Hello,

We make furniture castors in several small plants, and our own workshop builds the production equipment for them. We need a rotary indexing assembly machine that puts twin-wheel castors together. We'll build four a year from your drawings. Today the wheels are pushed on by hand, and castors with a wheel missing still reach customers.

One standing operator will load the bodies by hand, at 0.95 to 1.25 m above the floor. The wheels arrive loose, in bulk. We need 15 finished castors a minute. Any castor that lacks its stem or a wheel must come out apart from the good ones.

The body is 14 mm wide and 54 mm across, with a 7 mm axle 44 mm long and a 14 mm stem. The wheels are 60 mm in diameter and 18 mm wide, with a bore and a hollow on one face and a cap on the other. The finished castor is 56 mm over the caps. A wheel takes up to 400 N to push home. The caps are seen in use, so they mustn't be scratched.

The machine stands in an ordinary heated assembly hall and must fit a bay 2.0 m wide and 2.9 m deep with its doors shut. It may weigh 1,200 kg at most, because of the upper floor in one plant. The bay has 400 V three-phase, of which the machine may draw 800 W, and air at 6 bar.

An emergency stop within the operator's reach must take the power off the drives and vent the air, in line with EN 60204-1.

We aim at €50,000 a machine for parts and workshop hours together. Our fitters will service it, so please keep to parts that they can buy again from stock.

Regards,
Production engineering

# The design

**What the castor asks for**

Five jobs are needed: load a body, check its stem, press on two wheels, feel for both wheels, and unload. At 15 a minute each step has 4 s. The hard cases are the 400 N push on a body that stands in an indexing dial, and loose wheels that must arrive on edge with their bores toward the axle.

**Layout inside the bay**

| Choice | Taken | Weighed | Why it loses |
|---|---|---|---|
| Wheel bowls | Both behind the machine | One on each side | 1,400 + 2 × 750 = 2,900 mm wide; the bay has 2,000 |
| Stations | Six, one idle | Eight | Five jobs leave the extra nests idle, and at radius 320 they would be only 2 × 320 × sin 22.5° = 245 mm apart, beside a press 240 mm wide |
| Index | Cam indexer, plain brake motor | Servo table | It costs a drive, an encoder and tuning, for one fixed 60° step |
| Pressing | Two opposed slides | One ram and an anvil | The body stands on pins, so it can't move toward an anvil |
| Table | 20 mm steel on a tube frame | 40 mm steel | 264 kg more takes 1,050 kg to 1,314 kg |

The dial steps clockwise. The table is at 870 mm and the dial's face at 1,040 mm, which puts the nests' tops at 1,095 mm for the operator.

**Turning and locking the dial**

The dial is 700 × 20 mm aluminium. With six nests its inertia is about 1.5 kg m². The camshaft turns at 1,400 / 20 = 70 rpm and indexes over 270°, so a step takes 0.64 s. The peak acceleration is 2π × 1.05 / 0.64² = 16 rad/s², or 24 N m at the dial and about 7 N m at the camshaft. A steel dial would need 18 N m there, close to the 20 N m at which the torque limiter slips.

For the other 90° the cam's straight rib locks the dial. An 84° switch cam reports the dwell, and no station strokes into a nest without that signal.

**Pushing two wheels onto one axle**

Each slide runs on two 16 mm rods that both slides share. The wheel is pushed 78 mm below the rods, so the slides have plain bronze bushes 50 mm long. A 40 mm cylinder gives 754 N at 6 bar. With friction of 0.1 and the bush reactions 33 mm apart, the loss factor is 1 + 2 × 0.1 × 78 / 33 = 1.47, which leaves 512 N at the wheel. A 32 mm cylinder gives 482 N and leaves 328 N, which is too little.

If one slide arrives first, the castor's body leans on a grooved rail, 22 mm above the axle, and on the nest's two pins, 14 mm below it. The wheels leave 20 mm between them and the rail is 18.5 mm wide, so its thinner lip is only 1.6 mm. Without bush friction the rail takes 754 × 14 / 36 = 293 N, and the lip's stress is about 293 × 5.5 / (38 × 1.6² / 6) = 99 MPa, against 225 MPa yield. The groove's root is drawn sharp and can take this load 15 times a minute, so its fatigue has still to be worked out, and a radius added there if it needs one. The pins pass the other 461 N to the dial, in line with its axis, so it doesn't turn the dial against the cam.

**Getting loose wheels to stand on edge**

Two bought vibratory drives carry stainless bowls. A spiral brings the wheels up flat and one abreast. An optical sensor and an air jet send back those that lie cap up. A twisted chute then stands each wheel on edge, and a track falling at 6° takes it to the press. Two gates on each track let one wheel through at a time. Spring catches hold it in the slide's cradle.

**Finding a missing stem or wheel**

A vertical probe feels for the stem and stops 10 mm short of its stroke when it meets one. Two opposed probes feel for the wheels and go 6 mm further onto a bare axle. Their bores differ (16 and 20 mm), so regulators at 1.5 and 1 bar bring both to about 30 N, and their pushes cancel on the castor.

**Lifting out and sorting**

The lift raises the castor 100 mm, so its underside passes 40 mm over castors in other nests. Each jaw has its own piston, because a castor with one wheel is off-centre. The pads open to 72 mm and close to 40 mm, which also holds a bare 44 mm axle. The castor slides down a 25° chute, where a flap opens a window for rejects.

| Axis | Needs | Has |
|---|---|---|
| Dial | 7 N m at the camshaft | 20 N m at the limiter; motor 1.7 × 20 = 34 N m before worm losses |
| Traverse, 125 mm | 8 kg to 0.4 m/s in 10 mm: 64 N | 415 N on the weaker stroke |
| Lift, 100 mm | 3.4 kg: 33 N, plus acceleration | 415 N up |
| Press, 63 mm | 400 N | 512 N at the wheel |
| Flap, 60° | A light plate | 158 N × 52 mm = 8.2 N m |

The traverse's two 20 mm rods sag about 40 × 205² × (205 + 78) / (3 × 210,000 × 7,854) = 0.10 mm at full reach, with levers taken from the bushings' centres.

**Pieces for four machines a year**

No mould, die or casting pattern pays at this number, so most shapes come from plate, bar and sheet.

| Pieces | Material | Process and what it asks |
|---|---|---|
| Cabinet, feeder stand | S235 tube and plate, DC01 sheet | Sawn, laser-cut, welded; square cuts |
| Columns, feet, side plates | S235, 20 mm | Laser-cut; edges that seat are ground |
| Dial | 6061 aluminium | Routed and reamed; pilot and dowel holes in one set-up |
| Nests, guide blocks, slides | 6061 aluminium | Milled; related bores in one set-up |
| Guide rods | Hardened shafting | Sawn, ends tapped in the soft core |
| Bowls | Stainless 304 | Spun, rolled, welded, painted |
| Twists, runways | PA12 | Sintered; free-form channels need no tool |
| Grip pads, chute liners | Acetal, HDPE | Turned, routed; soft against the caps |
| Catches | Spring steel, 0.5 mm | Laser-cut, one bend |

The indexer, motor, cylinders, ball bushings, feeder drives and controls are bought.

**Air and wiring**

Fifteen valves sit in the cabinet, with 6 mm tubes to the stations. One free loop follows the unloader. Three junction boxes gather most sensors, and each sends one multicore to the enclosure in the cabinet's left side. The emergency stop drops two contactors in series and a monitored dump valve. A pilot check valve keeps the lift up.

**Building and servicing it**

The frame is welded and painted, then the controls, valves and table go in. The index drive is lowered through the table with its motor. The check and probe columns go on next, the dial slides in under their arms, and the press and unloader follow. Each station's place is set with a gauge in a nest, and its foot is reamed and dowelled, so it goes back to the same place after a repair. Chute, stand, tracks, bowls and doors come last. The limiter faces the front, where its nut can be set.

**Check against the brief**

| Target | Verdict |
|---|---|
| 15 a minute | To be tested; index 0.64 s + the unloader's full round 1.61 s = 2.3 s of the 4 s, even one after the other, before valve delays and the operator |
| Loading at 0.95–1.25 m | Met: 1,095 mm |
| 400 N per wheel | 512 N calculated, before the cylinder's own friction; that and bush friction to be tested |
| Faulty castors kept apart | Stem and both wheels are probed; sorting to be tested |
| Caps unmarked | To be tested, above all at the press's aluminium faces |
| 2.0 × 2.9 m | Missed until the fence is laid out inside the bay; the machine alone takes 1.80 × 2.60 m, doors shut, chute included |
| 1,200 kg | About 1,050 kg estimated without the fence, which leaves 150 kg for it; to be weighed together |
| 400 V, 800 W | To be tested: 250 + 2 × 160 + 120 = 690 W rated leaves 110 W for losses, which the motor and the 24 V supply could exceed at full load; the motor turns the dial for only 0.64 s in each 4 s; if the draw passes 800 W, the PLC must hold one bowl (160 W) off during each index |
| 6 bar | Met: all cylinders are sized at 6 bar or less |
| Emergency stop | Beside the load nest; stopping and venting to be tested to EN 60204-1; the check valve leaves air trapped in the lift, which needs a marked hand bleed that isn't in the model yet |
| €50,000 | Not costed: parts, workshop hours and the fence must be priced before release; served by the plain motor and cam, cut plate and stock cylinders |
| Stock spares | Met for the motor, ball bushings, and traverse and lift cylinders; to be confirmed for the press and flap cylinders' strokes (63 and 60 mm), the inner probe's cylinder (20 mm bore on an M16 nose), the gripper with separate jaw pistons, and the indexer with its limiter |

Weak spots that remain:
- Guarding is missed: the dial, press and unloader have no guards of their own. Before release the machine needs a fence of interlocked panels round all but the load nest, and a light curtain there, far enough out that the dial stops before a hand reaches it and stays still while the hand is inside, with the start button moved outside the curtain; all of it must fit the 200 mm of width and 300 mm of depth left in the bay. Still to be worked out are the dial's stopping time, which sets the curtain's distance, and the panels' places round the bowls, the chute and the cabinet's doors. The model still lacks the fence, the light curtain and the moved start button.
- The limiter sits on the camshaft, so it protects less at the very ends of an index, where the cam's ratio grows.
- No sensor looks into the press cradles. A wheel that fails to drop costs a reject, which the probes find.

design.py (build123d, millimetres) builds the pieces and their assembly, and ends with product, the parts list, where each made piece names the folder of its shop programs. Its other words: bodies: what moves as one, the first standing still; joins: how the copies of a body hold; joints: a tree, each at 0 in the pose drawn; loops: pins that close a linkage; couples: gears, screws, belts and cables; cables: drawn only; order: each copy with the way it comes from, and how far; show: about six seconds of the product at work; yearly: how many are made in a year; spec: the ratings, loads, sizes and flows of such a product; drives: what moves each axis; tools: tool points with their payload; tolerances: datums, sizes and fits that matter, by piece. Part 1 of 6:

FILE: design.py
"""Six-station rotary indexing machine that assembles twin-wheel castors."""
from math import atan2, cos, degrees, hypot, pi, radians, sin, sqrt, tan

from build123d import *


PX, NX, PY, NY, PZ, NZ = (1, 0, 0), (-1, 0, 0), (0, 1, 0), (0, -1, 0), (0, 0, 1), (0, 0, -1)
BOTH = (-1, 1)
PITCH = {4: 0.7, 5: 0.8, 6: 1, 8: 1.25, 10: 1.5, 12: 1.75, 16: 2}
CLEAR = {4: 4.5, 5: 5.5, 6: 6.6, 8: 9, 10: 11, 16: 17.5}
COUNTERBORE = {4: (8, 4.5), 5: (10, 5.5), 6: (11, 6.5), 8: (15, 8.5), 10: (18, 10.5)}
SINK = {4: 9, 5: 11.2, 6: 13.44, 8: 17.92}  # ISO 10642
LEAD = 0.5
TIGHT, BONDED = 0.03, 0.03  # a pressed pin's hole is reamed so much under, a bonded bushing's seat bored so much over


def corners(x, y, x0=0, y0=0):
    return [(x0 + a * x, y0 + b * y) for a in BOTH for b in BOTH]


def polar(r, angle):
    return r * cos(radians(angle)), r * sin(radians(angle))


def circle_of(r, count, start=0):
    return [polar(r, start + k * 360 / count) for k in range(count)]


def at_z(points, z):
    return [(x, y, z) for x, y in points]


# The castor
WHEEL_D, WHEEL_W, WHEEL_EDGE, CASTOR_HALF = 60, 18, 2, 28
WHEEL_HOLLOW, CAP_RECESS, BODY_R, BODY_HALF = 11, 3, 27, 7
AXLE_D, AXLE_HALF = 7, 22  # a probe goes 6 further onto a bare axle than onto a wheel's cap
CRADLE_D, CRADLE_RISE, STEM_D, STEM_DROP, STEM_Y0, STEM_Y = 72, 14, 14, 13, 22, 35

# Cabinet; the origin lies on the floor under the dial's axis
TABLE_Z, TOP_T = 870, 20
TOP_L, TOP_W, TOP_X, TOP_Y = 1400, 1200, 120, -40
CAB_L, CAB_W, SKIN = 1360, 1160, 3
TUBE, TUBE_WALL, TUBE_R = 60, 3, 6
FRAME_Z0, FRAME_Z1, PAD_T, FOOT_PAD_T = 95, TABLE_Z - TOP_T, 8, 20
SKIN_Z0 = FRAME_Z0 - PAD_T
POST_X, POST_Y = CAB_L / 2 - SKIN - TUBE / 2, CAB_W / 2 - SKIN - TUBE / 2
CROSS_RAILS = (-200, 380)
FLOOR_Z = FRAME_Z0 + TUBE + SKIN
LUG_L, LUG_HOLE = 50, 30
LUGS = [(x, TOP_Y + s * (POST_Y - TUBE / 2 - LUG_HOLE), s) for x in (-330, 190, 700) for s in BOTH]
PANEL = (-473, 65, 148, 790)
WELD_NUT_HOLE = 8.05  # DIN 929, M6: 8 H11
PANEL_SCREWS = [(x, z) for x in (-452, 46) for z in (168, 768)]
DOOR, DOOR_T, OVERLAP = (124, 740, 162, 792), 3, 16
HINGE_X, HINGE_ZS, HINGE_RISE = 124, (216, 693), 13
HINGE_SCREW_X, HINGE_SCREW_Z = 23, 22
HANDLE_SCREWS, DOOR_MAGNET, MAGNET_W, MAGNET_L = [(690, 430), (690, 524)], (732, 477), 10, 30
BAY_Y, BAY_Z, BAY_W, BAY_H, BAY_D, BAY_T = -115, 520, 680, 530, 200, 2  # the electrical enclosure
BAY_SCREWS, BAY_SPACER, BAY_PLATE_T, EARTH_SCREW = corners(300, 225), 20, 3, (260, -215)
BAY_CABLES = {"left feeder": 9, "right feeder": 9, "stem probe up": 4, "stem probe down": 4, "panel": 9, "buttons": 9, "dwell": 4, "air": 4, "dump": 4, "left sorter": 4, "right sorter": 4,
              "motor": 9, "brake": 9, "press": 9, "valves": 9, "probe": 9, "unloader": 9}  # each has a grommet of this bore in its floor
BAY_ENTRY, BAY_ENTRY_DEPTH, GROMMET_HOLE = {"mains": -232} | {name: -197 + 26 * k for k, name in enumerate(BAY_CABLES)}, 140, 14
DIN_ROWS, DIN_L, DIN_SCREWS = (165, 10, -140), 600, (-285, 285)
BAY_DOOR_W, BAY_DOOR_H, BAY_DOOR_D, BAY_DOOR_Z = 356, 600, 15, 535
PIN_HINGE_RISE, PIN_HINGE_SPAN, PIN_HINGE_ZS = 7.5, 730, (-210, 200)
BAY_DOOR_OPEN = {"front": 115, "rear": 97}
BAY_LIP, LOCK_D, LOCK_X, LOCK_RISE, LOCK_CAM_Z, LOCK_CAM_R = 12, 22, 138, 226, -22, 35  # two cams on each door turn behind the lips of the opening
GASKET_W, GASKET_T, GASKET_L, GASKET_H, MEETING_SEAL_T, OVERLAP_STRIP_W = 12, 18, 348, 542, 4.5, 30  # the foam is squeezed by about 30%
CORNER_GAP = 0.2  # the corners of the enclosure and its doors are welded shut
TOP_EARTH, MOTOR_EARTH = (-100, -150), (20, 110, -95)
VALVES_AT, VALVE_COUNT, VALVE_PITCH = (300, -330), 15, 22
PROBE_BARS = {"outer": 1.5, "inner": 1}  # a regulator on each probe's valve evens their push at 30 N
PROBE_VALVES = {"outer": 5, "inner": 6}
VALVE_HALF = VALVE_COUNT * VALVE_PITCH / 2 + 6
VALVE_SCREWS = corners(VALVE_HALF + 12, 45)
AIR_UNIT_AT, AIR_UNIT_SCREWS, AIR_UNIT_PLUGS = (620, 330), [(-28, 45), (28, 45)], (-53, -19, 53)
REAR_GLANDS, REAR_GLAND_Z = {"left sorter": (70, 16), "left feeder": (120, 16), "right feeder": (170, 16), "mains": (220, 25), "right sorter": (280, 16), "air": (620, 20)}, 230  # x, thread

# Index drive and dial
STATIONS = 6
DIAL_D, DIAL_T, DIAL_Z, PILOT_D = 700, 20, 1040, 62
DIAL_SCREWS, DIAL_DOWEL = circle_of(60, 6, 30), (60, 0)
CAM_X, CAM_Z, CAM_SHAFT_D = 70, 70, 25
CAM_DWELL, SWITCH_LOBE = 90, 84  # the brake stops the camshaft some 40 degrees after the lobe meets the sensor
WORM_X, WORM_Y, WORM_RATIO = 30, -200, 20
LIMITER_Y, LIMITER_FLANGE, LINING_T, HUB_FLATS, SLIP_TORQUE = -240, 7, 4, 32, 20  # an index takes 7 N m of it
INDEXER_SCREWS, INDEXER_DOWELS = [(x, y) for x in (-117, 157) for y in (-60, 60)], [(-117, -30), (157, 30)]
MOTOR_SCREWS, MOTOR_HOLE = circle_of(65, 4, 45), 10  # IEC 71 B5: plain holes
SWITCH_CAM_Y, SWITCH_CAM_R, SWITCH_BRACKET_X = 108, 32, 120
SWITCH_BRACKET_SCREWS = [(30, -12), (30, 12)]
NEST_R, AXLE_Z = 320, 1110
NEST_L, NEST_W, NEST_BASE, NEST_H, NEST_TOP_W, NEST_WEB = 90, 46, 20, 55, 32, 19
NEST_SCREWS, NEST_DOWELS, SLIP = [(0, -20), (0, 20)], [(-17, -39), (17, 39)], 0.02  # a round pin and a diamond pin
NEST_PINS = [(0, -34, 30), (-4, 18, 20), (4, 18, 20)]  # x, y, length; the pair goes 6 into the castor's body

# Station feet and columns. Each station is set to a gauge in a nest; then its dowel holes are reamed through both pieces.
PLATE_T = 20
FOOT_Z = TABLE_Z + PLATE_T
FOOT_L, FOOT_W, FOOT_SCREWS = 180, 146, corners(70, 57)
FOOT_DOWELS, DOWEL_DEPTH = [(-70, 25), (70, -25)], 15

# Unloader: x along the traverse, y across it
UNLOADER_ANGLE, UNLOAD_STATION = 45, 240
COLUMN_X, COLUMN_Y, COLUMN_W, COLUMN_H = -558, -25, 140, 668
COLUMN_FOOT_SCREWS, RIB_FOOT_SCREW = (-45, 0, 45), 45
RIB_W, RIB_H, RIB_SCREWS = 70, 270, (55, 234)
COLUMN_CLIPS = (100, 215, 455, 625)
GUIDE_Y, GUIDE_Z = -80, 1460
BLOCK_T, NOTCH_W, SPIGOT_BORE = 50, 52, 30.2
TRAVERSE_FACE, TRAVERSE_L, TRAVERSE_W, TRAVERSE_WEB = -478, 120, 156, 38
TRAVERSE_ROD_D, TRAVERSE_ROD_L, TRAVERSE_SPAN, TRAVERSE_STROKE = 20, 310, 56, 125
TRAVERSE_SCREWS, NIPPLE_X = [(x, y) for x in (-110, -13) for y in (-34, 34)], -70
MOUNT_L, MOUNT_H, MOUNT_X = 128, 200, -548
MOUNT_SCREWS = [(x, y) for x in (-47, 25) for y in (-88, 88)]
CARRIER_X, CARRIER_T, CARRIER_W, CARRIER_H, ROD_SEAT = -333, 14, 110, 148, 3
COUPLING_SCREW, COUPLING_L, COUPLING_FLANGE = 16, 25, 6
LIFT_X = CARRIER_X + CARRIER_T + BLOCK_T / 2
LIFT_FACE, LIFT_L, LIFT_W, LIFT_WEB = 1408, 102, 144, 40
LIFT_ROD_D, LIFT_ROD_L, LIFT_SPAN, LIFT_STROKE = 16, 250, 48, 100
LIFT_SCREWS = [(x, y) for x in (-87, -17) for y in (-32, 32)]
LIFT_FOOT_Z, LIFT_FOOT_T, GRIPPER_PLATE_T = 1390, 15, 15
GRIPPER_PLATE_SCREWS, PLATE_PIN_AT = corners(14, 62), (-49, 58)
GRIPPER_Z = LIFT_FOOT_Z - LIFT_FOOT_T - GRIPPER_PLATE_T
GRIPPER_AT = Pos(-LIFT_X, -GUIDE_Y) * Rot(0, 0, UNLOAD_STATION - UNLOADER_ANGLE) * Pos(NEST_R, 0)
GRIPPER_SCREWS, JAW_STROKE = corners(20, 18), 16
PAD_D, PAD_W, PAD_Z = 63, 14, AXLE_Z + LIFT_STROKE
JAW_RESERVE = 8  # stroke that is left when the pad meets a wheel; 2 are left on a bare axle
FINGER_X, FINGER_T, FINGER_SCREWS = CASTOR_HALF - JAW_RESERVE + JAW_STROKE + PAD_W, 8, [(-15, 95), (15, 95)]
BUSHING = {20: (32, 42), 16: (26, 36)}  # linear ball bushings: outside, length

# Probe and check stations: x outward along the nest's radius
PROBE_STATION, CHECK_STATION = 300, 120
STATION_FOOT_X, LEG_X0, LEG_X1, LEG_SCREWS = 400, 400, 490, (420, 445, 470)
ARM_Z0, ARM_Z1, SIDE_Y = 1165, 1228, 60
PROBE_ARM_X, CHECK_ARM_X = 215, 295
HANGER_SCREWS = [(232, 1203), (265, 1203), (265, 1182)]
SENSOR_BLOCK_SCREWS, SENSOR_AT = [(342, 1205), (369, 1201), (342, 1182)], (NEST_R, 40)
NOSE_T, NOSE_H, NOSE_SCREW = 12, 44, 13
INNER_NOSE_X, OUTER_NOSE_X, PROBE_STROKE, PROBE_SOCKET_L, PROBE_PIN_L = 172, 461, 25, 28, 55
PROBE_BOX_AT, PROBE_CLIPS = (445, 1026), ((490, 1130, PX), (440, ARM_Z1, PZ))
CHECK_BAR_X, CHECK_BAR_Z, CHECK_BAR_T, CHECK_BAR_H = NEST_R, 1178, 16, 40
CHECK_BAR_SCREWS = (-13, 13)
COMPACT_W, GATE_STROKE, CHECK_STROKE, COMPACT_SCREWS = 30, 20, 50, [(-10, -10), (10, 10)]  # a stem stops the probe 10 short of its end

# Wheel press: x from the nest's middle toward either cylinder; from the dial's axis for the side plates, the hold-down rail, the box and the clips
SIDE_GAP, SIDE_X0, SIDE_X1, SIDE_LEG_X, SIDE_Z0, SIDE_Z1 = 200, 95, 625, 455, 1150, 1255
BRIDGE_X0, BRIDGE_X1, BRIDGE_T, BRIDGE_SCREWS = 97, 225, 30, (115, 162, 209)
PRESS_BASE_W, PRESS_BASE_T, PRESS_BASE_SCREWS, PRESS_BASE_SIDE_SCREWS = 144, 30, corners(54, 65), (-25, 25)
PRESS_BASE_DOWELS, PRESS_BASE_SIDE_DOWELS, BRIDGE_DOWELS, RAM_PLATE_DOWELS = [(-54, 40), (54, -40)], (-50, 50), (138, 186), (-70, 70)
RAM_Z, RAM_SPAN, RAM_ROD_D, PRESS_STROKE = 1188, 58, 16, 63
RAM_PLATE_X, RAM_PLATE_T, RAM_PLATE_SCREWS = 147, 25, (-40, 40)
RAM_FACE = CASTOR_HALF + PRESS_STROKE
SLIDE_BACK, SLIDE_LIP, SLIDE_TOP, SLIDE_COVER_SCREWS = 44, 11, 104, [(y, z) for y in (-38, 38) for z in (60, 94)]
RAM_BUSH_D, RAM_BUSH_L = 22, 50  # plain bushes, since the wheel is pushed 78 below the rods
CRADLE_HALF, COVER_Y, SLIDE_CHANNEL = 35, 42, 19
CATCH_T, CATCH_W, CATCH_KNEE, CATCH_RISE, CATCH_SCREWS = 0.5, 14, 12, 7, (26, 37)  # two leaves cage the wheel by its edge, and spring over it once it is on the axle
HOLD_LOW, HOLD_ROOF, HOLD_GROOVE, HOLD_OUTSIDE = 19, 27.5, (312.7, 327.9), (311.1, 329.6)  # a rail that the castor's body runs under, between its wheels
HOLD_X, HOLD_SCREW, HOLD_DOWEL, HOLD_FLARE = 300.5, -4, 5, 0.9
PRESS_BOX_AT, PRESS_CLIPS = (541, 1133), (150, 350, 545)

# Tracks: the wheels' path falls toward the press and turns down into it
CHANNEL_W, CHANNEL_HALF, RAIL_W, SLOT_HALF, TRACK_PLATE_T, STRIP_T = 20, WHEEL_D / 2 + 1, 15, 16, 6, 5
TRACK_X = RAM_FACE - CHANNEL_W / 2
TRACK_Z0, ELBOW_Z, ELBOW_R, TRACK_SLOPE, TRACK_RUN = SIDE_Z1 - BRIDGE_T, 1335, 50, 6, 968
TRACK_FOOT_SCREWS = [(-65, TRACK_Z0 + BRIDGE_T / 2), (65, TRACK_Z0 + BRIDGE_T / 2)]
GATE_Y, GATE_ZS = 23, (1272, 1325)
JET_RUNS = (90, 400)  # air jets that drive the wheels along
COVER_BRIDGE, LEVEL_RUN, FIBRE_HEAD_L = (280, 650), 380, 26  # a light beam across the queue starts and stops the bowl
NOZZLE_D, NOZZLE_SPIGOT, NOZZLE_HEAD, JET_D, JET_X, JET_ANGLE, JET_DEPTH = 10, 5.7, 6, 1.5, 3, 45, 6
POST_AT, POST_D, POST_TOP, POST_BASE_H = (NEST_R, 880), 40, 1672, 60
POST_CLAMP_Z, POST_CLAMP_H, POST_CLAMP_SCREWS, POST_BASE_SCREWS = 1390, 25, (-18, 10), [(-38, 0), (38, 0)]
CLAMP_HALF, CLAMP_SCREW_Y = 18, 35

# Feeders and their stand
STAND_L, STAND_W, STAND_Y, STAND_Z, STAND_T, STAND_TUBE = 1760, 720, 1180, 1100, 8, 50
STAND_BRACE_Z = 300
FEEDER_Y, OUTLET_X = 1070, 360
FEEDER_X = TRACK_X + OUTLET_X
FEEDER_PLATE_D, FEEDER_PLATE_T, FEEDER_PLATE_SCREWS = 460, 12, circle_of(205, 4, 45)
FEEDER_FEET, SPACER_H, COIL_WAY, SORTER_WAY_R = circle_of(175, 3, 250), 45, (0, 80), 300
DRIVE_Z = STAND_Z + FEEDER_PLATE_T + SPACER_H
DRIVE_R, COVER_T, COVER_Z0, COVER_H, COVER_SCREW_Z = 220, 1.5, 53, 148, 66
COVER_SCREW_ANGLES = (20, 140, 260)
BOWL_Z, BOWL_T = 1365, 3
HUB_R, HUB_H, WALL_R, WALL_H, RIM_R, CONE_H, CONE_T, LIP_H = 205, 43, 272, 94, 375, 120, 2, 16
HUB_SCREW_ANGLES, HUB_SCREW_Z, SPIGOT_H = (80, 200, 320), 20, 32
WALL_Z = HUB_H + BOWL_T
CONE_Z = WALL_Z + WALL_H
DOME_R, DOME_FLAT, DOME_SLOPE = 208, 30, 8  # sends the wheels out to the wall
# The bowl's tooling is given for the left one, which carries clockwise. The wheels climb lying flat, one abreast, and are stood up on the way down.
SPIRAL_W, SPIRAL_CLIMB, SPIRAL_SUNK, NOTCH_ANGLE = 38, 2.4, 0.3, 19  # it rises out of a notch in the floor, without a step
SPIRAL_BENDS = [(540, 249.9), (10, 308), (90, 257.2), (90, 276), (90, 290), (105, 309)]  # angle, radius: up the wall, then out along the cone
WIPER_FROM, WIPER_TO, WIPER_GAP, WIPER_REACH = 150, 125, 22, 58  # lets one layer by
SORT_AT, SORT_ARM_RISE, SORT_GAP, SORT_OFFSET, BLOW_RISE = 112, 40, 8, 15, 12  # a sensor sees a cap that lies uppermost, and a jet blows that wheel back
TWIST_FROM, TWIST_TO, TWIST_TURN, TWIST_GAP, TWIST_SIDE, TWIST_LIP, TWIST_FLARE, CHANNEL_T = 89.8, 45.6, 87, 26, 33, 16, 10, 3  # turns the open face outward
CONE_WINDOW, TWIST_FLANGE, WINDOW_CORNER = (292, 355, 39, 91), (286, 368, 34, 97), 4  # radii, azimuths
TWIST_SCREWS = [(305, 94), (360, 94), (360, 66), (360, 36.5), (335, 36.5)]
RUNWAY_LEAD, RUNWAY_ANGLE, RUNWAY_W, RUNWAY_MOUTH, RUNWAY_WALL, STEP_DOWN = 16, 45, 22, 32, 22, 2
RUNWAY_TAB, RUNWAY_SCREWS = 7, (-14, -42)

# Chute: y up the slope, z off the liners' face
CHUTE_AT, CHUTE_SLOPE = (-224, -335, 1048), 25
CHUTE_HALF, CHUTE_T, CHUTE_WALL, LINER_T, CHUTE_TOP, CHUTE_END = 78, 3, 42, 6, 48, -772
FLAP_Y, FLAP_Z, FLAP_HALF, FLAP_L, FLAP_SET, FLAP_OPEN, FLAP_T = -580, -16, 68, 104, 8, 60, 3
UPPER_LINER_END, LOWER_LINER_START, WINDOW_W = -465, -594, 122
UPPER_LINER_SCREWS = [(-54, 14), (50, -20), (-54, -414), (50, -414)]
LOWER_LINER_SCREWS = [(-52, -732), (50, -732)]
FLAP_LINER_SCREWS, FLAP_HUB_SCREWS = [(-52, 58), (52, 58)], [(-40, 20), (40, 20)]
FLAP_SHAFT_D, FLAP_BLOCK_T, FLAP_BLOCK_SCREWS = 10, 12, (28, 48)
CRANK_R, CRANK_X, CRANK_T, CRANK_HUB = 60, -119, 7.6, 22
FLAP_STROKE = 2 * CRANK_R * sin(radians(FLAP_OPEN / 2))
FLAP_XC, FLAP_WF, EYE, CLEVIS_REACH = 95 + FLAP_STROKE, 24, 12, 40  # ISO 6432, bore 20: from the pivot to the rod's shoulder, and on to the clevis pin
FLAP_EYE = (CRANK_X, FLAP_Y + FLAP_STROKE / 2 + CLEVIS_REACH + FLAP_XC, FLAP_Z + CRANK_R * cos(radians(FLAP_OPEN / 2)))
EYE_BLOCK_SCREWS, EYE_BLOCK_DROP = (-24, -40), 7
CHUTE_PROP_Y, CHUTE_PROP_T, CHUTE_PROP_SCREWS, CHUTE_PROP_FEET = -578, 5, [(-238, 20), (-278, 20)], [(42, -20), (42, 20)]

# Boxes
SMALL_BOX, LARGE_BOX, BOX_D, LID_T, BOX_WALL, BOX_SCREW = (105, 105), (120, 146), 48, 10, 3, 25
COLUMN_BOX_AT, STRIP_X = (-574, 1270), -10
CLIP_D, CLIP_REACH, CLIP_RISE = 28, 21, 15.5
BUTTON_BOX, BUTTON_BOX_D, BUTTON_TILT, BUTTON_BOX_AT = (92, 250), 72, 20, (-512, 25, 900)
BUTTON_WEDGES, WEDGE_SCREWS = (-90, 90), (62, 82)
PANEL_BOX, PANEL_BOX_D, PANEL_BOX_AT, KEYPAD_AT = (140, 190), 120, (-510, 280), (0, 22)

CABINET = Pos(TOP_X, TOP_Y)
UNLOADER = Rot(0, 0, UNLOADER_ANGLE)
PROBE, CHECK = Rot(0, 0, PROBE_STATION), Rot(0, 0, CHECK_STATION)
COLUMN_FOOT = UNLOADER * Pos(COLUMN_X, COLUMN_Y, TABLE_Z) * Rot(0, 0, 90)
PROBE_FOOT, CHECK_FOOT = PROBE * Pos(STATION_FOOT_X, SIDE_Y, TABLE_Z), CHECK * Pos(STATION_FOOT_X, -SIDE_Y, TABLE_Z)
PRESS_BASE = Pos((SIDE_LEG_X + SIDE_X1) / 2, 0, TABLE_Z)
CHUTE = Pos(CHUTE_AT) * Rot(CHUTE_SLOPE, 0, 0)
CHUTE_PROPS = [Pos(CHUTE_AT[0] + x, CHUTE_PROP_Y, TABLE_Z) for x in (-CHUTE_HALF - CHUTE_T - CHUTE_PROP_T, CHUTE_HALF + CHUTE_T)]
SWITCH_BRACKET = Pos(SWITCH_BRACKET_X, SWITCH_CAM_Y + 6, TABLE_Z)
WEDGES = [Pos(BUTTON_BOX_AT[0], BUTTON_BOX_AT[1] + y, TABLE_Z) for y in BUTTON_WEDGES]
TABLE_GLANDS = {"unloader": (-423, -520), "probe": (274, -423), "press": (563, -153), "buttons": (-335, 130), "panel": (-335, 200), "dwell": (200, 150)}
TABLE_WAYS = {"unloader": (-456, -508, 32), "probe": (267, -506, 24), "press": (620, -140, 32), "gates": (668, -70, 26), "check": (-262, 466, 20)}


def flat(frame, points):
    """Where points of a frame lie in plan."""
    return [tuple((frame * Pos(p)).position)[:2] for p in points]


# Features ---------------------------------------------------------------------------------------------------------

def spots(points, out):
    return [Location(Plane(p, z_dir=out)) for p in points]


def block(x0, x1, y0, y1, z0, z1, mode=Mode.ADD):
    with Locations((min(x0, x1), min(y0, y1), min(z0, z1))):
        Box(abs(x1 - x0), abs(y1 - y0), abs(z1 - z0), align=Align.MIN, mode=mode)


def boss(points, out, d, height, mode=Mode.ADD):
    with Locations(*spots(points, out)):
        Cylinder(d / 2, height, align=(Align.CENTER, Align.CENTER, Align.MIN), mode=mode)


def turned(profile, places=(Location(),), mode=Mode.ADD):
    """A profile of (radius, z) revolved about z, at each place."""
    body = Solid.revolve(Face(Wire.make_polygon([(r, 0, z) for r, z in profile])), 360, Axis.Z)
    with Locations(*places):
        add(body, mode=mode)


def holes(points, out, d, depth, lead=0, far_lead=0):
    """Plain holes in the face that looks toward out."""
    r = d / 2
    mouth = [(r + lead, 0), (r, -lead)] if lead else [(r, 0)]
    end = [(r, far_lead - depth), (r + far_lead, -depth)] if far_lead else [(r, -depth)]
    turned([(0, 0), *mouth, *end, (0, -depth)], spots(points, out), Mode.SUBTRACT)


def blind(points, out, d, depth, lead=0):
    """Drilled holes that end in the drill's point."""
    mouth = [(d / 2 + lead, 0), (d / 2, -lead)] if lead else [(d / 2, 0)]
    turned([(0, 0), *mouth, (d / 2, -depth), (0, -depth - 0.3 * d)], spots(points, out), Mode.SUBTRACT)


def tapped(points, out, d, depth, pitch=None):
    """Blind threads, with the tap drill's hole under them."""
    pitch = pitch or PITCH[d]
    r, drilled = (d - pitch) / 2, depth + 2 * pitch
    turned([(0, 0), (d / 2, 0), (d / 2, -depth), (r, -depth), (r, -drilled), (0, -drilled - 0.6 * r)], spots(points, out), Mode.SUBTRACT)


def counterbored(points, out, d, depth):
    head, sunk = COUNTERBORE[d]
    turned([(0, 0), (head / 2, 0), (head / 2, -sunk), (CLEAR[d] / 2, -sunk), (CLEAR[d] / 2, -depth), (0, -depth)], spots(points, out), Mode.SUBTRACT)


def countersunk(points, out, d, depth):
    turned([(0, 0), (SINK[d] / 2, 0), (CLEAR[d] / 2, (CLEAR[d] - SINK[d]) / 2), (CLEAR[d] / 2, -depth), (0, -depth)], spots(points, out), Mode.SUBTRACT)


def plate(length, width, t, r=0, x=0, y=0, z=0, mode=Mode.ADD):
    with BuildSketch(Plane.XY.offset(z)) as sketch:
        with Locations((x, y)):
            RectangleRounded(length, width, r) if r else Rectangle(length, width)
    extrude(sketch.sketch, t, mode=mode)


def outline(points):
    """A sketch through (x, y) or (x, y, corner radius)."""
    with BuildSketch(mode=Mode.PRIVATE) as sketch:
        Polygon(*[p[:2] for p in points], align=None)
        for x, y, r in (p for p in points if len(p) == 3):
            fillet(sketch.vertices().sort_by_distance((x, y, 0))[0], r)
    return sketch.sketch


def prism(points, t, plane=Plane.XY, mode=Mode.ADD):
    extrude(plane * outline(points), t, dir=plane.z_dir, mode=mode)


def ring(outer, inner, z0, z1, places=(Location(),), mode=Mode.ADD):
    turned([(inner / 2, z0), (outer / 2, z0), (outer / 2, z1), (inner / 2, z1)], places, mode)


def sector(r0, r1, angle, z0, z1, middle=0, mode=Mode.ADD):
    with BuildSketch(Plane.XZ.rotated((0, 0, middle - angle / 2))) as section:
        with Locations((r0, z0)):
            Rectangle(r1 - r0, z1 - z0, align=Align.MIN)
    revolve(section.sketch, Axis.Z, angle, mode=mode)


def square_tube(side, length):
    with BuildPart() as tube:
        with BuildSketch(Plane.XY.offset(-length / 2)):
            RectangleRounded(side, side, TUBE_R)
            RectangleRounded(side - 2 * TUBE_WALL, side - 2 * TUBE_WALL, TUBE_R - TUBE_WALL, mode=Mode.SUBTRACT)
        extrude(amount=length)
    return tube.part


def pan(length, width, depth, t):
    """A tray with four folded edges that lap at the corners; length and width inside, the floor's outer face at z = 0."""
    with BuildPart() as tray:
        plate(length - 2 * t, width - 2 * t, t)
        for angle, half, run in ((0, length / 2, width), (90, width / 2, length), (180, length / 2, width), (270, width / 2, length)):
            with BuildSketch(Plane.XZ.rotated((0, 0, angle))) as section:
                with Locations((half - t, 2 * t)):
                    Circle(2 * t)
                    Circle(t, mode=Mode.SUBTRACT)
                    Rectangle(2 * t, 2 * t, align=(Align.MIN, Align.MAX), mode=Mode.INTERSECT)
            extrude(section.sketch, run / 2 - 2 * t, both=True)
        for s in BOTH:
            block(s * length / 2, s * (length / 2 + t), CORNER_GAP - width / 2, width / 2 - CORNER_GAP, 2 * t, depth)
            block(-(length + t) / 2, (length + t) / 2, s * width / 2, s * (width / 2 + t), 2 * t, depth)
    return tray.part


# Cabinet ----------------------------------------------------------------------------------------------------------

def make_cabinet_post():
    return square_tube(TUBE, FRAME_Z1 - FRAME_Z0)


def make_cabinet_long_rail():
    return square_tube(TUBE, 2 * POST_X - TUBE)


def make_cabinet_short_rail():
    return square_tube(TUBE, 2 * POST_Y - TUBE)


def foot_pad(side):
    with BuildPart() as pad:
        plate(side, side, FOOT_PAD_T, TUBE_R)
        holes([(0, 0, FOOT_PAD_T)], PZ, 16, FOOT_PAD_T)
    return pad.part


def make_cabinet_pad():
    return foot_pad(TUBE)


def make_top_lug():
    with BuildPart() as lug:
        plate(TUBE, LUG_L, PAD_T, 3, y=LUG_HOLE - LUG_L / 2)
        holes([(0, 0, PAD_T)], PZ, CLEAR[8], PAD_T)
    return lug.part


def skin(length, x):
    plate(length, FRAME_Z1 - SKIN_Z0, SKIN, 0, x, (FRAME_Z1 + SKIN_Z0) / 2)


def leaf(box, t, r, inset=0, mode=Mode.ADD):
    x0, x1, y0, y1 = box
    plate(x1 - x0 - 2 * inset, y1 - y0 - 2 * inset, t, r, (x0 + x1) / 2, (y0 + y1) / 2, mode=mode)


def hinge_screws(side):
    return [(HINGE_X + side * HINGE_SCREW_X, z + s * HINGE_SCREW_Z) for z in HINGE_ZS for s in BOTH]


def make_front_skin():
    with BuildPart() as sheet:
        skin(CAB_L, TOP_X)
        leaf(PANEL, SKIN, 10, 35, Mode.SUBTRACT)
        leaf(DOOR, SKIN, 10, OVERLAP, Mode.SUBTRACT)
        plate(MAGNET_W + 0.15, MAGNET_L + 0.15, SKIN, 0, *DOOR_MAGNET, mode=Mode.SUBTRACT)
        holes(at_z(PANEL_SCREWS, SKIN), PZ, WELD_NUT_HOLE, SKIN)
        holes(at_z(hinge_screws(-1), SKIN), PZ, CLEAR[6], SKIN)
    return sheet.part


def make_rear_skin():
    with BuildPart() as sheet:
        skin(CAB_L, -TOP_X)
        for x, thread in REAR_GLANDS.values():
            holes([(-x, REAR_GLAND_Z, SKIN)], PZ, thread + 0.5, SKIN)
    return sheet.part


def make_right_skin():
    with BuildPart() as sheet:
        skin(CAB_W - 2 * SKIN, TOP_Y)
        for k in range(6):
            plate(300, 8, SKIN, 3.9, TOP_Y, 620 + 20 * k, mode=Mode.SUBTRACT)  # vents for the motor
    return sheet.part


def make_left_skin():
    with BuildPart() as sheet:
        skin(CAB_W - 2 * SKIN, -TOP_Y)
        plate(BAY_W - 8, BAY_H - 2 * BAY_LIP, SKIN, 4, -BAY_Y, BAY_Z, mode=Mode.SUBTRACT)
    return sheet.part


FLOOR_SCREWS = flat(CABINET.inverse() * Pos(VALVES_AT), VALVE_SCREWS) + flat(CABINET.inverse() * Pos(AIR_UNIT_AT), AIR_UNIT_SCREWS)


def make_floor_sheet():
    with BuildPart() as sheet:
        plate(2 * POST_X - TUBE - 4, CAB_W - 2 * SKIN - 16, SKIN, 5)
        holes(at_z(FLOOR_SCREWS, SKIN), PZ, CLEAR[6], SKIN)
    return sheet.part


def make_top_plate():
    """Its origin lies on the dial's axis, in the underside."""
    with BuildPart() as top:
        plate(TOP_L, TOP_W, TOP_T, 3, TOP_X, TOP_Y)
        with BuildSketch():
            with Locations((WORM_X, WORM_Y)):
                Circle(84)
            with Locations((WORM_X, WORM_Y + 75)):
                RectangleRounded(86, 80, 10)  # lets the motor's terminal box through
            for x, y, d in TABLE_WAYS.values():
                with Locations((x, y)):
                    Circle(d / 2)
        extrude(amount=TOP_T, mode=Mode.SUBTRACT)
        feet = [p for foot in (COLUMN_FOOT, PROBE_FOOT, CHECK_FOOT) for p in flat(foot, FOOT_SCREWS)]
        holes(at_z(feet + INDEXER_SCREWS + flat(PRESS_BASE, PRESS_BASE_SCREWS), TOP_T), PZ, 10, TOP_T)
        dowels = [p for foot in (COLUMN_FOOT, PROBE_FOOT, CHECK_FOOT) for p in flat(foot, FOOT_DOWELS)] + INDEXER_DOWELS + flat(PRESS_BASE, PRESS_BASE_DOWELS)
        holes(at_z(dowels, TOP_T), PZ, 8 - TIGHT, TOP_T, LEAD)
        holes(at_z([p for prop in CHUTE_PROPS for p in flat(prop, CHUTE_PROP_FEET)], TOP_T), PZ, 8, TOP_T)
        small = [p for wedge in WEDGES for p in flat(wedge, [(x, 0) for x in WEDGE_SCREWS])] + flat(SWITCH_BRACKET, SWITCH_BRACKET_SCREWS)
        tapped(at_z(small, TOP_T), PZ, 6, 12)
        tapped(at_z(flat(Pos(PANEL_BOX_AT), [(-BOX_SCREW, 0), (BOX_SCREW, 0)]), TOP_T), PZ, 4, 9)
        holes(at_z(TABLE_GLANDS.values(), TOP_T), PZ, 16, TOP_T)
        tapped([(x, y, 0) for x, y, _ in LUGS], NZ, 8, 11)
        tapped([(*TOP_EARTH, 0)], NZ, 6, 12)
    return top.part


def make_front_panel():
    with BuildPart() as panel:
        leaf(PANEL, DOOR_T, 4)
        holes(at_z(PANEL_SCREWS, DOOR_T), PZ, CLEAR[6], DOOR_T)
    return panel.part


def make_front_door():
    with BuildPart() as door:
        leaf(DOOR, DOOR_T, 4)
        holes(at_z(hinge_screws(1) + HANDLE_SCREWS, DOOR_T), PZ, CLEAR[6], DOOR_T)
    return door.part


def make_enclosure():
    with BuildPart() as box:
        add(pan(BAY_W, BAY_H, BAY_D + BAY_T, BAY_T))
        holes(at_z(BAY_SCREWS, BAY_T), PZ, CLEAR[6], BAY_T)
        holes([(BAY_ENTRY[name], -BAY_H / 2, BAY_ENTRY_DEPTH) for name in BAY_CABLES], PY, GROMMET_HOLE, BAY_T)
        holes([(BAY_ENTRY["mains"], -BAY_H / 2, BAY_ENTRY_DEPTH)], PY, REAR_GLANDS["mains"][1] + 0.5, BAY_T)
    return box.part


def make_mounting_plate():
    with BuildPart() as sheet:
        plate(BAY_W - 40, BAY_H - 40, BAY_PLATE_T, 5)
        holes(at_z([*BAY_SCREWS, EARTH_SCREW], BAY_PLATE_T), PZ, CLEAR[6], BAY_PLATE_T)
        holes([(x, y, BAY_PLATE_T) for x in DIN_SCREWS for y in DIN_ROWS], PZ, CLEAR[5], BAY_PLATE_T)
    return sheet.part


def enclosure_door(side):
    with BuildPart() as door:
        add(pan(BAY_DOOR_W - 2 * BAY_T, BAY_DOOR_H - 2 * BAY_T, BAY_DOOR_D, BAY_T))
        holes([(side * LOCK_X, BAY_DOOR_Z - BAY_Z + s * LOCK_RISE, BAY_T) for s in BOTH], PZ, LOCK_D + 0.5, BAY_T)
    return door.part


def make_front_enclosure_door():
    return enclosure_door(-1)


def make_rear_enclosure_door():
    return enclosure_door(1)


def make_overlap_strip():  # the front door shuts last
    with BuildPart() as strip:
        plate(OVERLAP_STRIP_W, BAY_DOOR_H - 4 * BAY_T, BAY_T, 3)
    return strip.part


# Dial -------------------------------------------------------------------------------------------------------------

NESTS = [Rot(0, 0, k * 360 / STATIONS) * Pos(NEST_R, 0) for k in range(STATIONS)]


def make_dial():
    with BuildPart() as dial:
        boss([(0, 0, 0)], PZ, DIAL_D, DIAL_T)
        holes([(0, 0, DIAL_T)], PZ, PILOT_D, DIAL_T, LEAD, LEAD)
        counterbored(at_z(DIAL_SCREWS, DIAL_T), PZ, 10, DIAL_T)
        holes([(*DIAL_DOWEL, DIAL_T)], PZ, 8, DIAL_T, LEAD)
        holes(at_z([p for nest in NESTS for p in flat(nest, NEST_SCREWS)], DIAL_T), PZ, CLEAR[6], DIAL_T)
        holes(at_z([p for nest in NESTS for p in flat(nest, NEST_DOWELS)], DIAL_T), PZ, 5 - TIGHT, DIAL_T, LEAD)
    return dial.part


def make_nest():
    axle, side, end = AXLE_Z - DIAL_Z, NEST_TOP_W / 2, NEST_L / 2 - 3
    with BuildPart() as nest:
        plate(NEST_W, NEST_L, NEST_BASE, 2)
        half = [(NEST_WEB / 2, -end, 1), (NEST_WEB / 2, 10 - end, 4.5), (side, 10 - end, 1), (side, end - 10, 1), (NEST_WEB / 2, end - 10, 4.5), (NEST_WEB / 2, end, 1)]
        prism(half + [(-x, -y, r) for x, y, r in half], NEST_H)
        for s in BOTH:
            holes([(s * side, 0, axle)], (s, 0, 0), WHEEL_D + 2, side - NEST_WEB / 2)  # room for a wheel
        holes([(side, 0, axle + CRADLE_RISE)], PX, CRADLE_D, NEST_TOP_W)  # cradle of the castor's body
        holes([(0, end, axle - STEM_DROP)], PY, STEM_D, end - STEM_Y0)  # bed of the stem
        tapped(at_z(NEST_SCREWS, 0), NZ, 6, 13)
        holes(at_z(NEST_DOWELS, 0), NZ, 5 + SLIP, NEST_BASE, LEAD)
        blind([(x, y, NEST_H) for x, y, _ in NEST_PINS], PZ, 4 - TIGHT, 17)
    return nest.part


def make_switch_cam():
    with BuildPart() as cam:
        boss([(0, 0, 0)], PZ, 46, 12)
        sector(20, SWITCH_CAM_R, SWITCH_LOBE, 0, 12)
        fillet([e for e in cam.edges().filter_by(Axis.Z) if 10 < e.center().X < 20], 4.5)
        holes([(0, 0, 12)], PZ, CAM_SHAFT_D, 12, LEAD, LEAD)
        holes([(0, -23, 6)], NY, 5, 14)
    return cam.part


def angle_bracket(foot, height, width, t, r):
    """The foot runs along +x, the upright stands at x = 0."""
    prism([(0, 0, t + r), (foot, 0), (foot, t), (t, t, r), (t, height), (0, height)], width, Plane.XZ.offset(-width / 2))


def make_switch_bracket():
    with BuildPart() as bracket:
        angle_bracket(42, CAM_Z + 16, 44, 3, 3)
        holes(at_z(SWITCH_BRACKET_SCREWS, 3), PZ, CLEAR[6], 3)
        holes([(3, 0, CAM_Z)], PX, 12.5, 3)
    return bracket.part


# Unloader ---------------------------------------------------------------------------------------------------------

def station_foot(sunk):
    with BuildPart() as foot:
        plate(FOOT_L, FOOT_W, PLATE_T, 2)
        holes(at_z(FOOT_SCREWS, PLATE_T), PZ, CLEAR[10], PLATE_T)
        holes(at_z(FOOT_DOWELS, PLATE_T), PZ, 8 - TIGHT, PLATE_T)
        counterbored(at_z(sunk, 0), NZ, 10, PLATE_T)
    return foot.part


COLUMN_FOOT_HOLES = [(0, y) for y in COLUMN_FOOT_SCREWS] + [(RIB_FOOT_SCREW, 0)]
STATION_FOOT_HOLES = [(x - STATION_FOOT_X, 0) for x in LEG_SCREWS]
MOUNT_ON_COLUMN = [(MOUNT_X - COLUMN_X + x, GUIDE_Z - FOOT_Z + y) for x, y in MOUNT_SCREWS]


def make_column_foot():
    return station_foot(COLUMN_FOOT_HOLES)


def make_station_foot():
    return station_foot(STATION_FOOT_HOLES)


def box_screws(x, y):
    return [(x - BOX_SCREW, y), (x + BOX_SCREW, y)]


def make_unloader_column():
    with BuildPart() as column:
        plate(COLUMN_W, COLUMN_H, PLATE_T, 0, y=COLUMN_H / 2)
        holes(at_z(MOUNT_ON_COLUMN, PLATE_T), PZ, 8, PLATE_T)
        countersunk([(0, y, PLATE_T) for y in RIB_SCREWS], PZ, 8, PLATE_T)
        tapped(at_z(box_screws(COLUMN_BOX_AT[0] - COLUMN_X, COLUMN_BOX_AT[1] - FOOT_Z), PLATE_T), PZ, 4, 9)
        tapped([(x, 0, PLATE_T / 2) for x in COLUMN_FOOT_SCREWS], NY, 10, 19)
        tapped([(-COLUMN_W / 2, y, PLATE_T / 2) for y in COLUMN_CLIPS], NX, 5, 11)
    return column.part


def make_column_rib():
    with BuildPart() as rib:
        prism([(0, 0), (RIB_W, 0), (RIB_W, 30), (30, RIB_H), (0, RIB_H)], PLATE_T)
        tapped([(0, y, PLATE_T / 2) for y in RIB_SCREWS], NX, 8, 18)
        tapped([(RIB_FOOT_SCREW - PLATE_T / 2, 0, PLATE_T / 2)], NY, 10, 19)
    return rib.part


def make_mount_plate():
    with BuildPart() as mount:
        plate(MOUNT_L, MOUNT_H, PLATE_T, 2)
        with BuildSketch():
            with Locations(*MOUNT_SCREWS):
                SlotOverall(15, CLEAR[8])  # sets the traverse along its line
        extrude(amount=PLATE_T, mode=Mode.SUBTRACT)
        holes([(TRAVERSE_FACE - MOUNT_X + x, y, PLATE_T) for x, y in TRAVERSE_SCREWS], PZ, 6, PLATE_T)
    return mount.part


def guide_block(length, width, web, rod_d, span):
    """A U-block whose front face is x = 0; a 32 mm cylinder to ISO 15552 stands in the notch."""
    block(-length, 0, -width / 2, width / 2, -BLOCK_T / 2, BLOCK_T / 2)
    block(-length, -web, -NOTCH_W / 2, NOTCH_W / 2, -BLOCK_T / 2, BLOCK_T / 2, Mode.SUBTRACT)
    holes([(0, s * span, 0) for s in BOTH], PX, BUSHING[rod_d][0] + BONDED, length, LEAD, LEAD)
    holes([(0, 0, 0)], PX, SPIGOT_BORE, web, LEAD, LEAD)
    counterbored([(0, y, z) for y, z in corners(16.25, 16.25)], PX, 6, web)


def make_traverse_block():
    with BuildPart() as guide:
        guide_block(TRAVERSE_L, TRAVERSE_W, TRAVERSE_WEB, TRAVERSE_ROD_D, TRAVERSE_SPAN)
        counterbored(at_z(TRAVERSE_SCREWS, BLOCK_T / 2), PZ, 6, BLOCK_T)
        holes([(NIPPLE_X, s * TRAVERSE_SPAN, BLOCK_T / 2) for s in BOTH], PZ, 6, 12)
    return guide.part


def make_lift_block():
    with BuildPart() as guide:
        guide_block(LIFT_L, LIFT_W, LIFT_WEB, LIFT_ROD_D, LIFT_SPAN)
        tapped(at_z(LIFT_SCREWS, BLOCK_T / 2), PZ, 6, 14)
    return guide.part


def guide_rod(d, length, both_ends=False):
    with BuildPart() as rod:
        turned([(0, 0), (d / 2 - 1, 0), (d / 2, 1), (d / 2, length - 1), (d / 2 - 1, length), (0, length)])
        tapped([(0, 0, 0)], NZ, 8, 18)
        if both_ends:
            tapped([(0, 0, length)], PZ, 8, 18)
    return rod.part


def make_traverse_rod():
    return guide_rod(TRAVERSE_ROD_D, TRAVERSE_ROD_L)


def make_lift_rod():
    return guide_rod(LIFT_ROD_D, LIFT_ROD_L)


def rod_seats(span, rod_d, t):
    holes([(0, s * span, t) for s in BOTH], PZ, rod_d + 0.2, ROD_SEAT, LEAD)
    countersunk([(0, s * span, 0) for s in BOTH], NZ, 8, t)
    holes([(0, s * COUPLING_SCREW, t) for s in BOTH], PZ, 5, t)


CARRIER_SCREWS = [(y, LIFT_FACE - x - GUIDE_Z) for x, y in LIFT_SCREWS]


def make_carrier_plate():
    with BuildPart() as carrier:
        plate(CARRIER_W, CARRIER_H, CARRIER_T, 3)
        rod_seats(TRAVERSE_SPAN, TRAVERSE_ROD_D, CARRIER_T)
        counterbored(at_z(CARRIER_SCREWS, CARRIER_T), PZ, 6, CARRIER_T)
    return carrier.part


def make_lift_foot():
    with BuildPart() as foot:
        plate(BLOCK_T - 2, LIFT_W, LIFT_FOOT_T, 2)
        rod_seats(LIFT_SPAN, LIFT_ROD_D, LIFT_FOOT_T)
        holes(at_z(GRIPPER_PLATE_SCREWS, LIFT_FOOT_T), PZ, 6, LIFT_FOOT_T)
    return foot.part


def make_gripper_plate():
    half = LIFT_W / 2
    with BuildPart() as carrier:
        prism([(28, -half, 2), (28, half, 2), (-61, half, 2), (-61, -20, 10), (-28, -half, 2)], GRIPPER_PLATE_T)
        counterbored(at_z(GRIPPER_PLATE_SCREWS, 0), NZ, 6, GRIPPER_PLATE_T)
        counterbored(at_z(flat(GRIPPER_AT, GRIPPER_SCREWS), GRIPPER_PLATE_T), PZ, 5, GRIPPER_PLATE_T)
        counterbored([(*PLATE_PIN_AT, GRIPPER_PLATE_T)], PZ, 6, GRIPPER_PLATE_T)
    return carrier.part


def make_plate_pin():  # it hangs beside the gripper
    with BuildPart() as pin:
        turned([(0, 0), (6.5, 0), (7, -LEAD), (7, -55), (6, -56), (0, -56)])
        tapped([(0, 0, 0)], PZ, 6, 14)
    return pin.part


def make_finger():
    """Its origin is the pad's centre."""
    with BuildPart() as finger:
        prism([(-13.5, 0), (13.5, 0), (13.5, 66, 6), (26, 78, 4), (26, 105, 2), (-26, 105, 2), (-26, 78, 4), (-13.5, 66, 6)], FINGER_T)
        boss([(0, 0, 0)], PZ, 27, FINGER_T)
        countersunk(at_z(FINGER_SCREWS, FINGER_T), PZ, 5, FINGER_T)
        countersunk([(0, 0, FINGER_T)], PZ, 6, FINGER_T)
    return finger.part


def make_grip_pad():
    with BuildPart() as pad:
        boss([(0, 0, 0)], PZ, PAD_D, PAD_W)
        fillet(pad.edges().filter_by(GeomType.CIRCLE), 2)
        holes([(0, 0, PAD_W)], PZ, 6, PAD_W)
    return pad.part


# Probe and check stations -----------------------------------------------------------------------------------------

def c_column(reach):
    """A leg beside the dial with an arm over it; x is the radius, y the height above the foot."""
    low, top = ARM_Z0 - FOOT_Z, ARM_Z1 - FOOT_Z
    prism([(LEG_X0, 0), (LEG_X1, 0), (LEG_X1, top, 35), (reach, top, 3), (reach, low, 3), (LEG_X0, low, 25)], PLATE_T)
    tapped([(x, 0, PLATE_T / 2) for x in LEG_SCREWS], NY, 10, 19)
    for x, z, out in PROBE_CLIPS:
        tapped([(x, z - FOOT_Z, PLATE_T / 2)], PX if out == PX else PY, 5, 11)

def make_probe_column():
    with BuildPart() as column:
        c_column(PROBE_ARM_X)
        holes([(x, z - FOOT_Z, PLATE_T) for x, z in HANGER_SCREWS + SENSOR_BLOCK_SCREWS], PZ, 6, PLATE_T)
        holes([(OUTER_NOSE_X, AXLE_Z - FOOT_Z + s * NOSE_SCREW, PLATE_T) for s in BOTH], PZ, CLEAR[6], PLATE_T)
        tapped(at_z(box_screws(PROBE_BOX_AT[0], PROBE_BOX_AT[1] - FOOT_Z), PLATE_T), PZ, 4, 9)
    return column.part


def make_check_column():
    with BuildPart() as column:
        c_column(CHECK_ARM_X)
        holes([(CHECK_BAR_X + x, CHECK_BAR_Z - FOOT_Z + CHECK_BAR_T / 2, PLATE_T) for x in CHECK_BAR_SCREWS], PZ, CLEAR[6], PLATE_T)
    return column.part


def make_probe_hanger():
    """Its origin lies on the dial's axis at the axle's height."""
    with BuildPart() as hanger:
        prism([(162, -22, 2), (200, -22, 2), (280, 58, 10), (280, 108, 2), (217, 108, 2), (217, 45, 10), (194, 22, 10), (162, 22, 2)], PLATE_T)
        holes([(x, z - AXLE_Z, PLATE_T) for x, z in HANGER_SCREWS], PZ, CLEAR[6], PLATE_T)
        holes([(INNER_NOSE_X, s * NOSE_SCREW, PLATE_T) for s in BOTH], PZ, CLEAR[6], PLATE_T)
    return hanger.part


def nose_plate(reach):
    with BuildPart() as nose:
        block(-20, reach, -NOSE_H / 2, NOSE_H / 2, 0, NOSE_T)
        holes([(0, 0, NOSE_T)], PZ, 16.2, NOSE_T, LEAD)  # M16 x 1.5 nose to ISO 6432
        tapped([(reach, s * NOSE_SCREW, NOSE_T / 2) for s in BOTH], PX, 6, 12)
    return nose.part


def make_inner_nose_plate():
    return nose_plate(SIDE_Y - 1.5 * PLATE_T)


def make_outer_nose_plate():
    return nose_plate(SIDE_Y - PLATE_T / 2)


def make_probe_socket():
    with BuildPart() as socket:
        turned([(0, 0), (4.5, 0), (5, LEAD), (5, PROBE_SOCKET_L - 1), (4, PROBE_SOCKET_L), (0, PROBE_SOCKET_L)])
        tapped([(0, 0, 0)], NZ, 6, 12)
        blind([(0, 0, PROBE_SOCKET_L)], PZ, 5 - TIGHT, 9, LEAD)
    return socket.part


def make_probe_tip():
    with BuildPart() as tip:
        turned([(0, 0), (4.5, 0), (5, LEAD), (5, 11), (3, 13), (0, 13)])
        blind([(0, 0, 0)], NZ, 5 - TIGHT, 9, LEAD)
    return tip.part


def make_sensor_block():
    """Its origin lies on the sensor's axis, at the arm's lower edge."""
    with BuildPart() as holder:
        prism([(-12, 0, 2), (62, 0, 2), (62, 52, 2), (11, 52, 2), (11, 16, 5), (-12, 16, 2)], PLATE_T)
        holes([(x - SENSOR_AT[0], z - ARM_Z0, PLATE_T) for x, z in SENSOR_BLOCK_SCREWS], PZ, CLEAR[6], PLATE_T)
        holes([(0, 16, PLATE_T / 2)], PY, 8.5, 16)
    return holder.part


def make_check_bar():
    """Its origin lies on the probe's axis."""
    reach = STEM_Y + SIDE_Y - PLATE_T / 2
    with BuildPart() as bar:
        block(-CHECK_BAR_H / 2, CHECK_BAR_H / 2, -reach, 18, 0, CHECK_BAR_T)
        holes([(0, 0, CHECK_BAR_T)], PZ, 10.5, CHECK_BAR_T)
        tapped(at_z(COMPACT_SCREWS, CHECK_BAR_T), PZ, 4, 9)
        tapped([(x, -reach, CHECK_BAR_T / 2) for x in CHECK_BAR_SCREWS], NY, 6, 12)
    return bar.part


def plunger(length):
    with BuildPart() as pin:
        turned([(0, -9), (2, -9), (2.5, -8.5), (2.5, -2), (1.9, -2), (1.9, 0), (4, 0), (4, length - 2), (2, length), (0, length)])
    return pin.part


def make_gate_pin():
    return plunger(4)


def make_stem_probe():
    return plunger(50)


# Wheel press ------------------------------------------------------------------------------------------------------

SIDE_SCREWS = [(NEST_R + s * x, SIDE_Z1 - BRIDGE_T / 2) for s in BOTH for x in BRIDGE_SCREWS]
SIDE_BASE_SCREWS = [(PRESS_BASE.position.X + x, TABLE_Z + PRESS_BASE_T / 2) for x in PRESS_BASE_SIDE_SCREWS]
SIDE_DOWELS = [(NEST_R + s * x, SIDE_Z1 - BRIDGE_T / 2) for s in BOTH for x in BRIDGE_DOWELS]
SIDE_BASE_DOWELS = [(PRESS_BASE.position.X + x, TABLE_Z + PRESS_BASE_T / 2) for x in PRESS_BASE_SIDE_DOWELS]
HOLD_SCREWS, HOLD_DOWELS = ([(HOLD_X, s * (SIDE_GAP + PLATE_T) / 2 + y) for s in BOTH] for y in (HOLD_SCREW, HOLD_DOWEL))


def make_press_side_plate():
    """x is the radius, y the height above the table."""
    low, top = SIDE_Z0 - TABLE_Z, SIDE_Z1 - TABLE_Z
    with BuildPart() as side:
        prism([(SIDE_LEG_X, 0), (SIDE_X1, 0), (SIDE_X1, top, 50), (SIDE_X0, top, 3), (SIDE_X0, low, 3), (SIDE_LEG_X, low, 30)], PLATE_T)
        holes([(x, z - TABLE_Z, PLATE_T) for x, z in SIDE_SCREWS + SIDE_BASE_SCREWS], PZ, CLEAR[8], PLATE_T)
        holes([(x, z - TABLE_Z, PLATE_T) for x, z in SIDE_DOWELS + SIDE_BASE_DOWELS], PZ, 6 - TIGHT, PLATE_T)
        tapped([(HOLD_X, low, PLATE_T / 2 - HOLD_SCREW)], NY, 5, 11)
        blind([(HOLD_X, low, PLATE_T / 2 - HOLD_DOWEL)], NY, 4 - TIGHT, 10)
        tapped(at_z(box_screws(PRESS_BOX_AT[0], PRESS_BOX_AT[1] - TABLE_Z), PLATE_T), PZ, 4, 9)
        tapped([(x, top, PLATE_T / 2) for x in PRESS_CLIPS], PY, 5, 11)
    return side.part


def make_press_base():
    with BuildPart() as base:
        plate(PRESS_BASE_W, SIDE_GAP, PRESS_BASE_T)
        holes(at_z(PRESS_BASE_SCREWS, PRESS_BASE_T), PZ, CLEAR[10], PRESS_BASE_T)
        holes(at_z(PRESS_BASE_DOWELS, PRESS_BASE_T), PZ, 8 - TIGHT, PRESS_BASE_T)
        for s in BOTH:
            tapped([(x, s * SIDE_GAP / 2, PRESS_BASE_T / 2) for x in PRESS_BASE_SIDE_SCREWS], (0, s, 0), 8, 17)
            blind([(x, s * SIDE_GAP / 2, PRESS_BASE_T / 2) for x in PRESS_BASE_SIDE_DOWELS], (0, s, 0), 6 - TIGHT, DOWEL_DEPTH + 2)
    return base.part


def make_press_bridge():
    with BuildPart() as bridge:
        block(BRIDGE_X0, BRIDGE_X1, -SIDE_GAP / 2, SIDE_GAP / 2, 0, BRIDGE_T)
        counterbored([(RAM_PLATE_X + RAM_PLATE_T / 2, y, BRIDGE_T) for y in RAM_PLATE_SCREWS], PZ, 8, BRIDGE_T)
        holes([(RAM_PLATE_X + RAM_PLATE_T / 2, y, BRIDGE_T) for y in RAM_PLATE_DOWELS], PZ, 6 - TIGHT, BRIDGE_T)
        for s in BOTH:
            tapped([(x, s * SIDE_GAP / 2, BRIDGE_T / 2) for x in BRIDGE_SCREWS], (0, s, 0), 8, 17)
            blind([(x, s * SIDE_GAP / 2, BRIDGE_T / 2) for x in BRIDGE_DOWELS], (0, s, 0), 6 - TIGHT, DOWEL_DEPTH + 2)
        tapped([(BRIDGE_X0, y, z - TRACK_Z0) for y, z in TRACK_FOOT_SCREWS], NX, 6, 13)
    return bridge.part


def make_ram_plate():
    """Its origin lies on the cylinder's axis, in the face toward the nest."""
    top = TRACK_Z0 - RAM_Z
    with BuildPart() as head:
        block(-SIDE_GAP / 2 + 2, SIDE_GAP / 2 - 2, -top, top, 0, RAM_PLATE_T)
        holes([(0, 0, RAM_PLATE_T)], PZ, 35.2, RAM_PLATE_T, LEAD)  # spigot of a 40 mm cylinder to ISO 15552
        counterbored(at_z(corners(19, 19), 0), NZ, 6, RAM_PLATE_T)
        holes([(s * RAM_SPAN, 0, 0) for s in BOTH], NZ, RAM_ROD_D + 0.2, ROD_SEAT, LEAD)
        counterbored([(s * RAM_SPAN, 0, RAM_PLATE_T) for s in BOTH], PZ, 8, RAM_PLATE_T)
        tapped([(x, top, RAM_PLATE_T / 2) for x in RAM_PLATE_SCREWS], PY, 8, 16)
        blind([(x, top, RAM_PLATE_T / 2) for x in RAM_PLATE_DOWELS], PY, 6 - TIGHT, DOWEL_DEPTH + 2)
    return head.part


def make_press_rod():
    return guide_rod(RAM_ROD_D, 2 * (RAM_PLATE_X + ROD_SEAT), both_ends=True)


def make_press_slide():
    """Its origin lies on the wheel's axle, in the face that pushes; z points away from the nest."""
    ram, half = RAM_Z - AXLE_Z, RAM_SPAN + 22
    with BuildPart() as slide:
        side = [(CRADLE_HALF, -40, 25), (CRADLE_HALF, 50, 10.5), (half, 50, 3), (half, SLIDE_TOP, 3)]
        prism(side + [(-x, y, r) for x, y, r in side[::-1]], SLIDE_LIP + SLIDE_BACK, Plane.XY.offset(-SLIDE_LIP))
        with BuildSketch(Plane.XY.offset(-SLIDE_LIP)):
            with Locations((0, SLIDE_TOP + 1)):
                SlotCenterToCenter(2 * SLIDE_TOP, 2 * CHANNEL_HALF, rotation=90)  # the wheel falls down this into its cradle
        extrude(amount=SLIDE_LIP, mode=Mode.SUBTRACT)
        holes([(s * RAM_SPAN, ram, SLIDE_BACK) for s in BOTH], PZ, RAM_BUSH_D, SLIDE_LIP + SLIDE_BACK, LEAD, LEAD)
        for s in BOTH:
            tapped([(s * CRADLE_HALF, 0, z) for z in CATCH_SCREWS], (s, 0, 0), 4, 11)
        tapped([(0, ram, SLIDE_BACK)], PZ, 12, 21, 1.25)
        tapped(at_z(SLIDE_COVER_SCREWS, -SLIDE_LIP), NZ, 5, 13)
    return slide.part


def make_slide_cover():
    with BuildPart() as cover:
        block(-46, 46, COVER_Y, SLIDE_TOP, 0, 14)
        block(-CHANNEL_HALF, CHANNEL_HALF, COVER_Y, SLIDE_TOP, 14 - (SLIDE_CHANNEL - SLIDE_LIP), 14, Mode.SUBTRACT)
        counterbored(at_z(SLIDE_COVER_SCREWS, 0), NZ, 5, 14)
    return cover.part


CATCH_TAIL, CATCH_BEND_R = CATCH_SCREWS[1] + 6, 4 * CATCH_T


def make_wheel_catch():
    """x = 0 lies in the slide's pushing face; the tip turns in at 45 degrees, like the wheel's edge."""
    tip, (dx, dz) = (CATCH_KNEE + CATCH_RISE, CATCH_T + CATCH_RISE), polar(CATCH_T, -45)
    with BuildPart() as catch:
        prism([(-CATCH_TAIL, 0), (CATCH_KNEE + CATCH_T * tan(radians(22.5)), 0, CATCH_BEND_R + CATCH_T), (tip[0] + dx, tip[1] + dz), tip, (CATCH_KNEE, CATCH_T, CATCH_BEND_R), (-CATCH_TAIL, CATCH_T)],
              CATCH_W, Plane.XZ.offset(-CATCH_W / 2))
        holes([(-x, 0, CATCH_T) for x in CATCH_SCREWS], PZ, CLEAR[4], CATCH_T)
    return catch.part
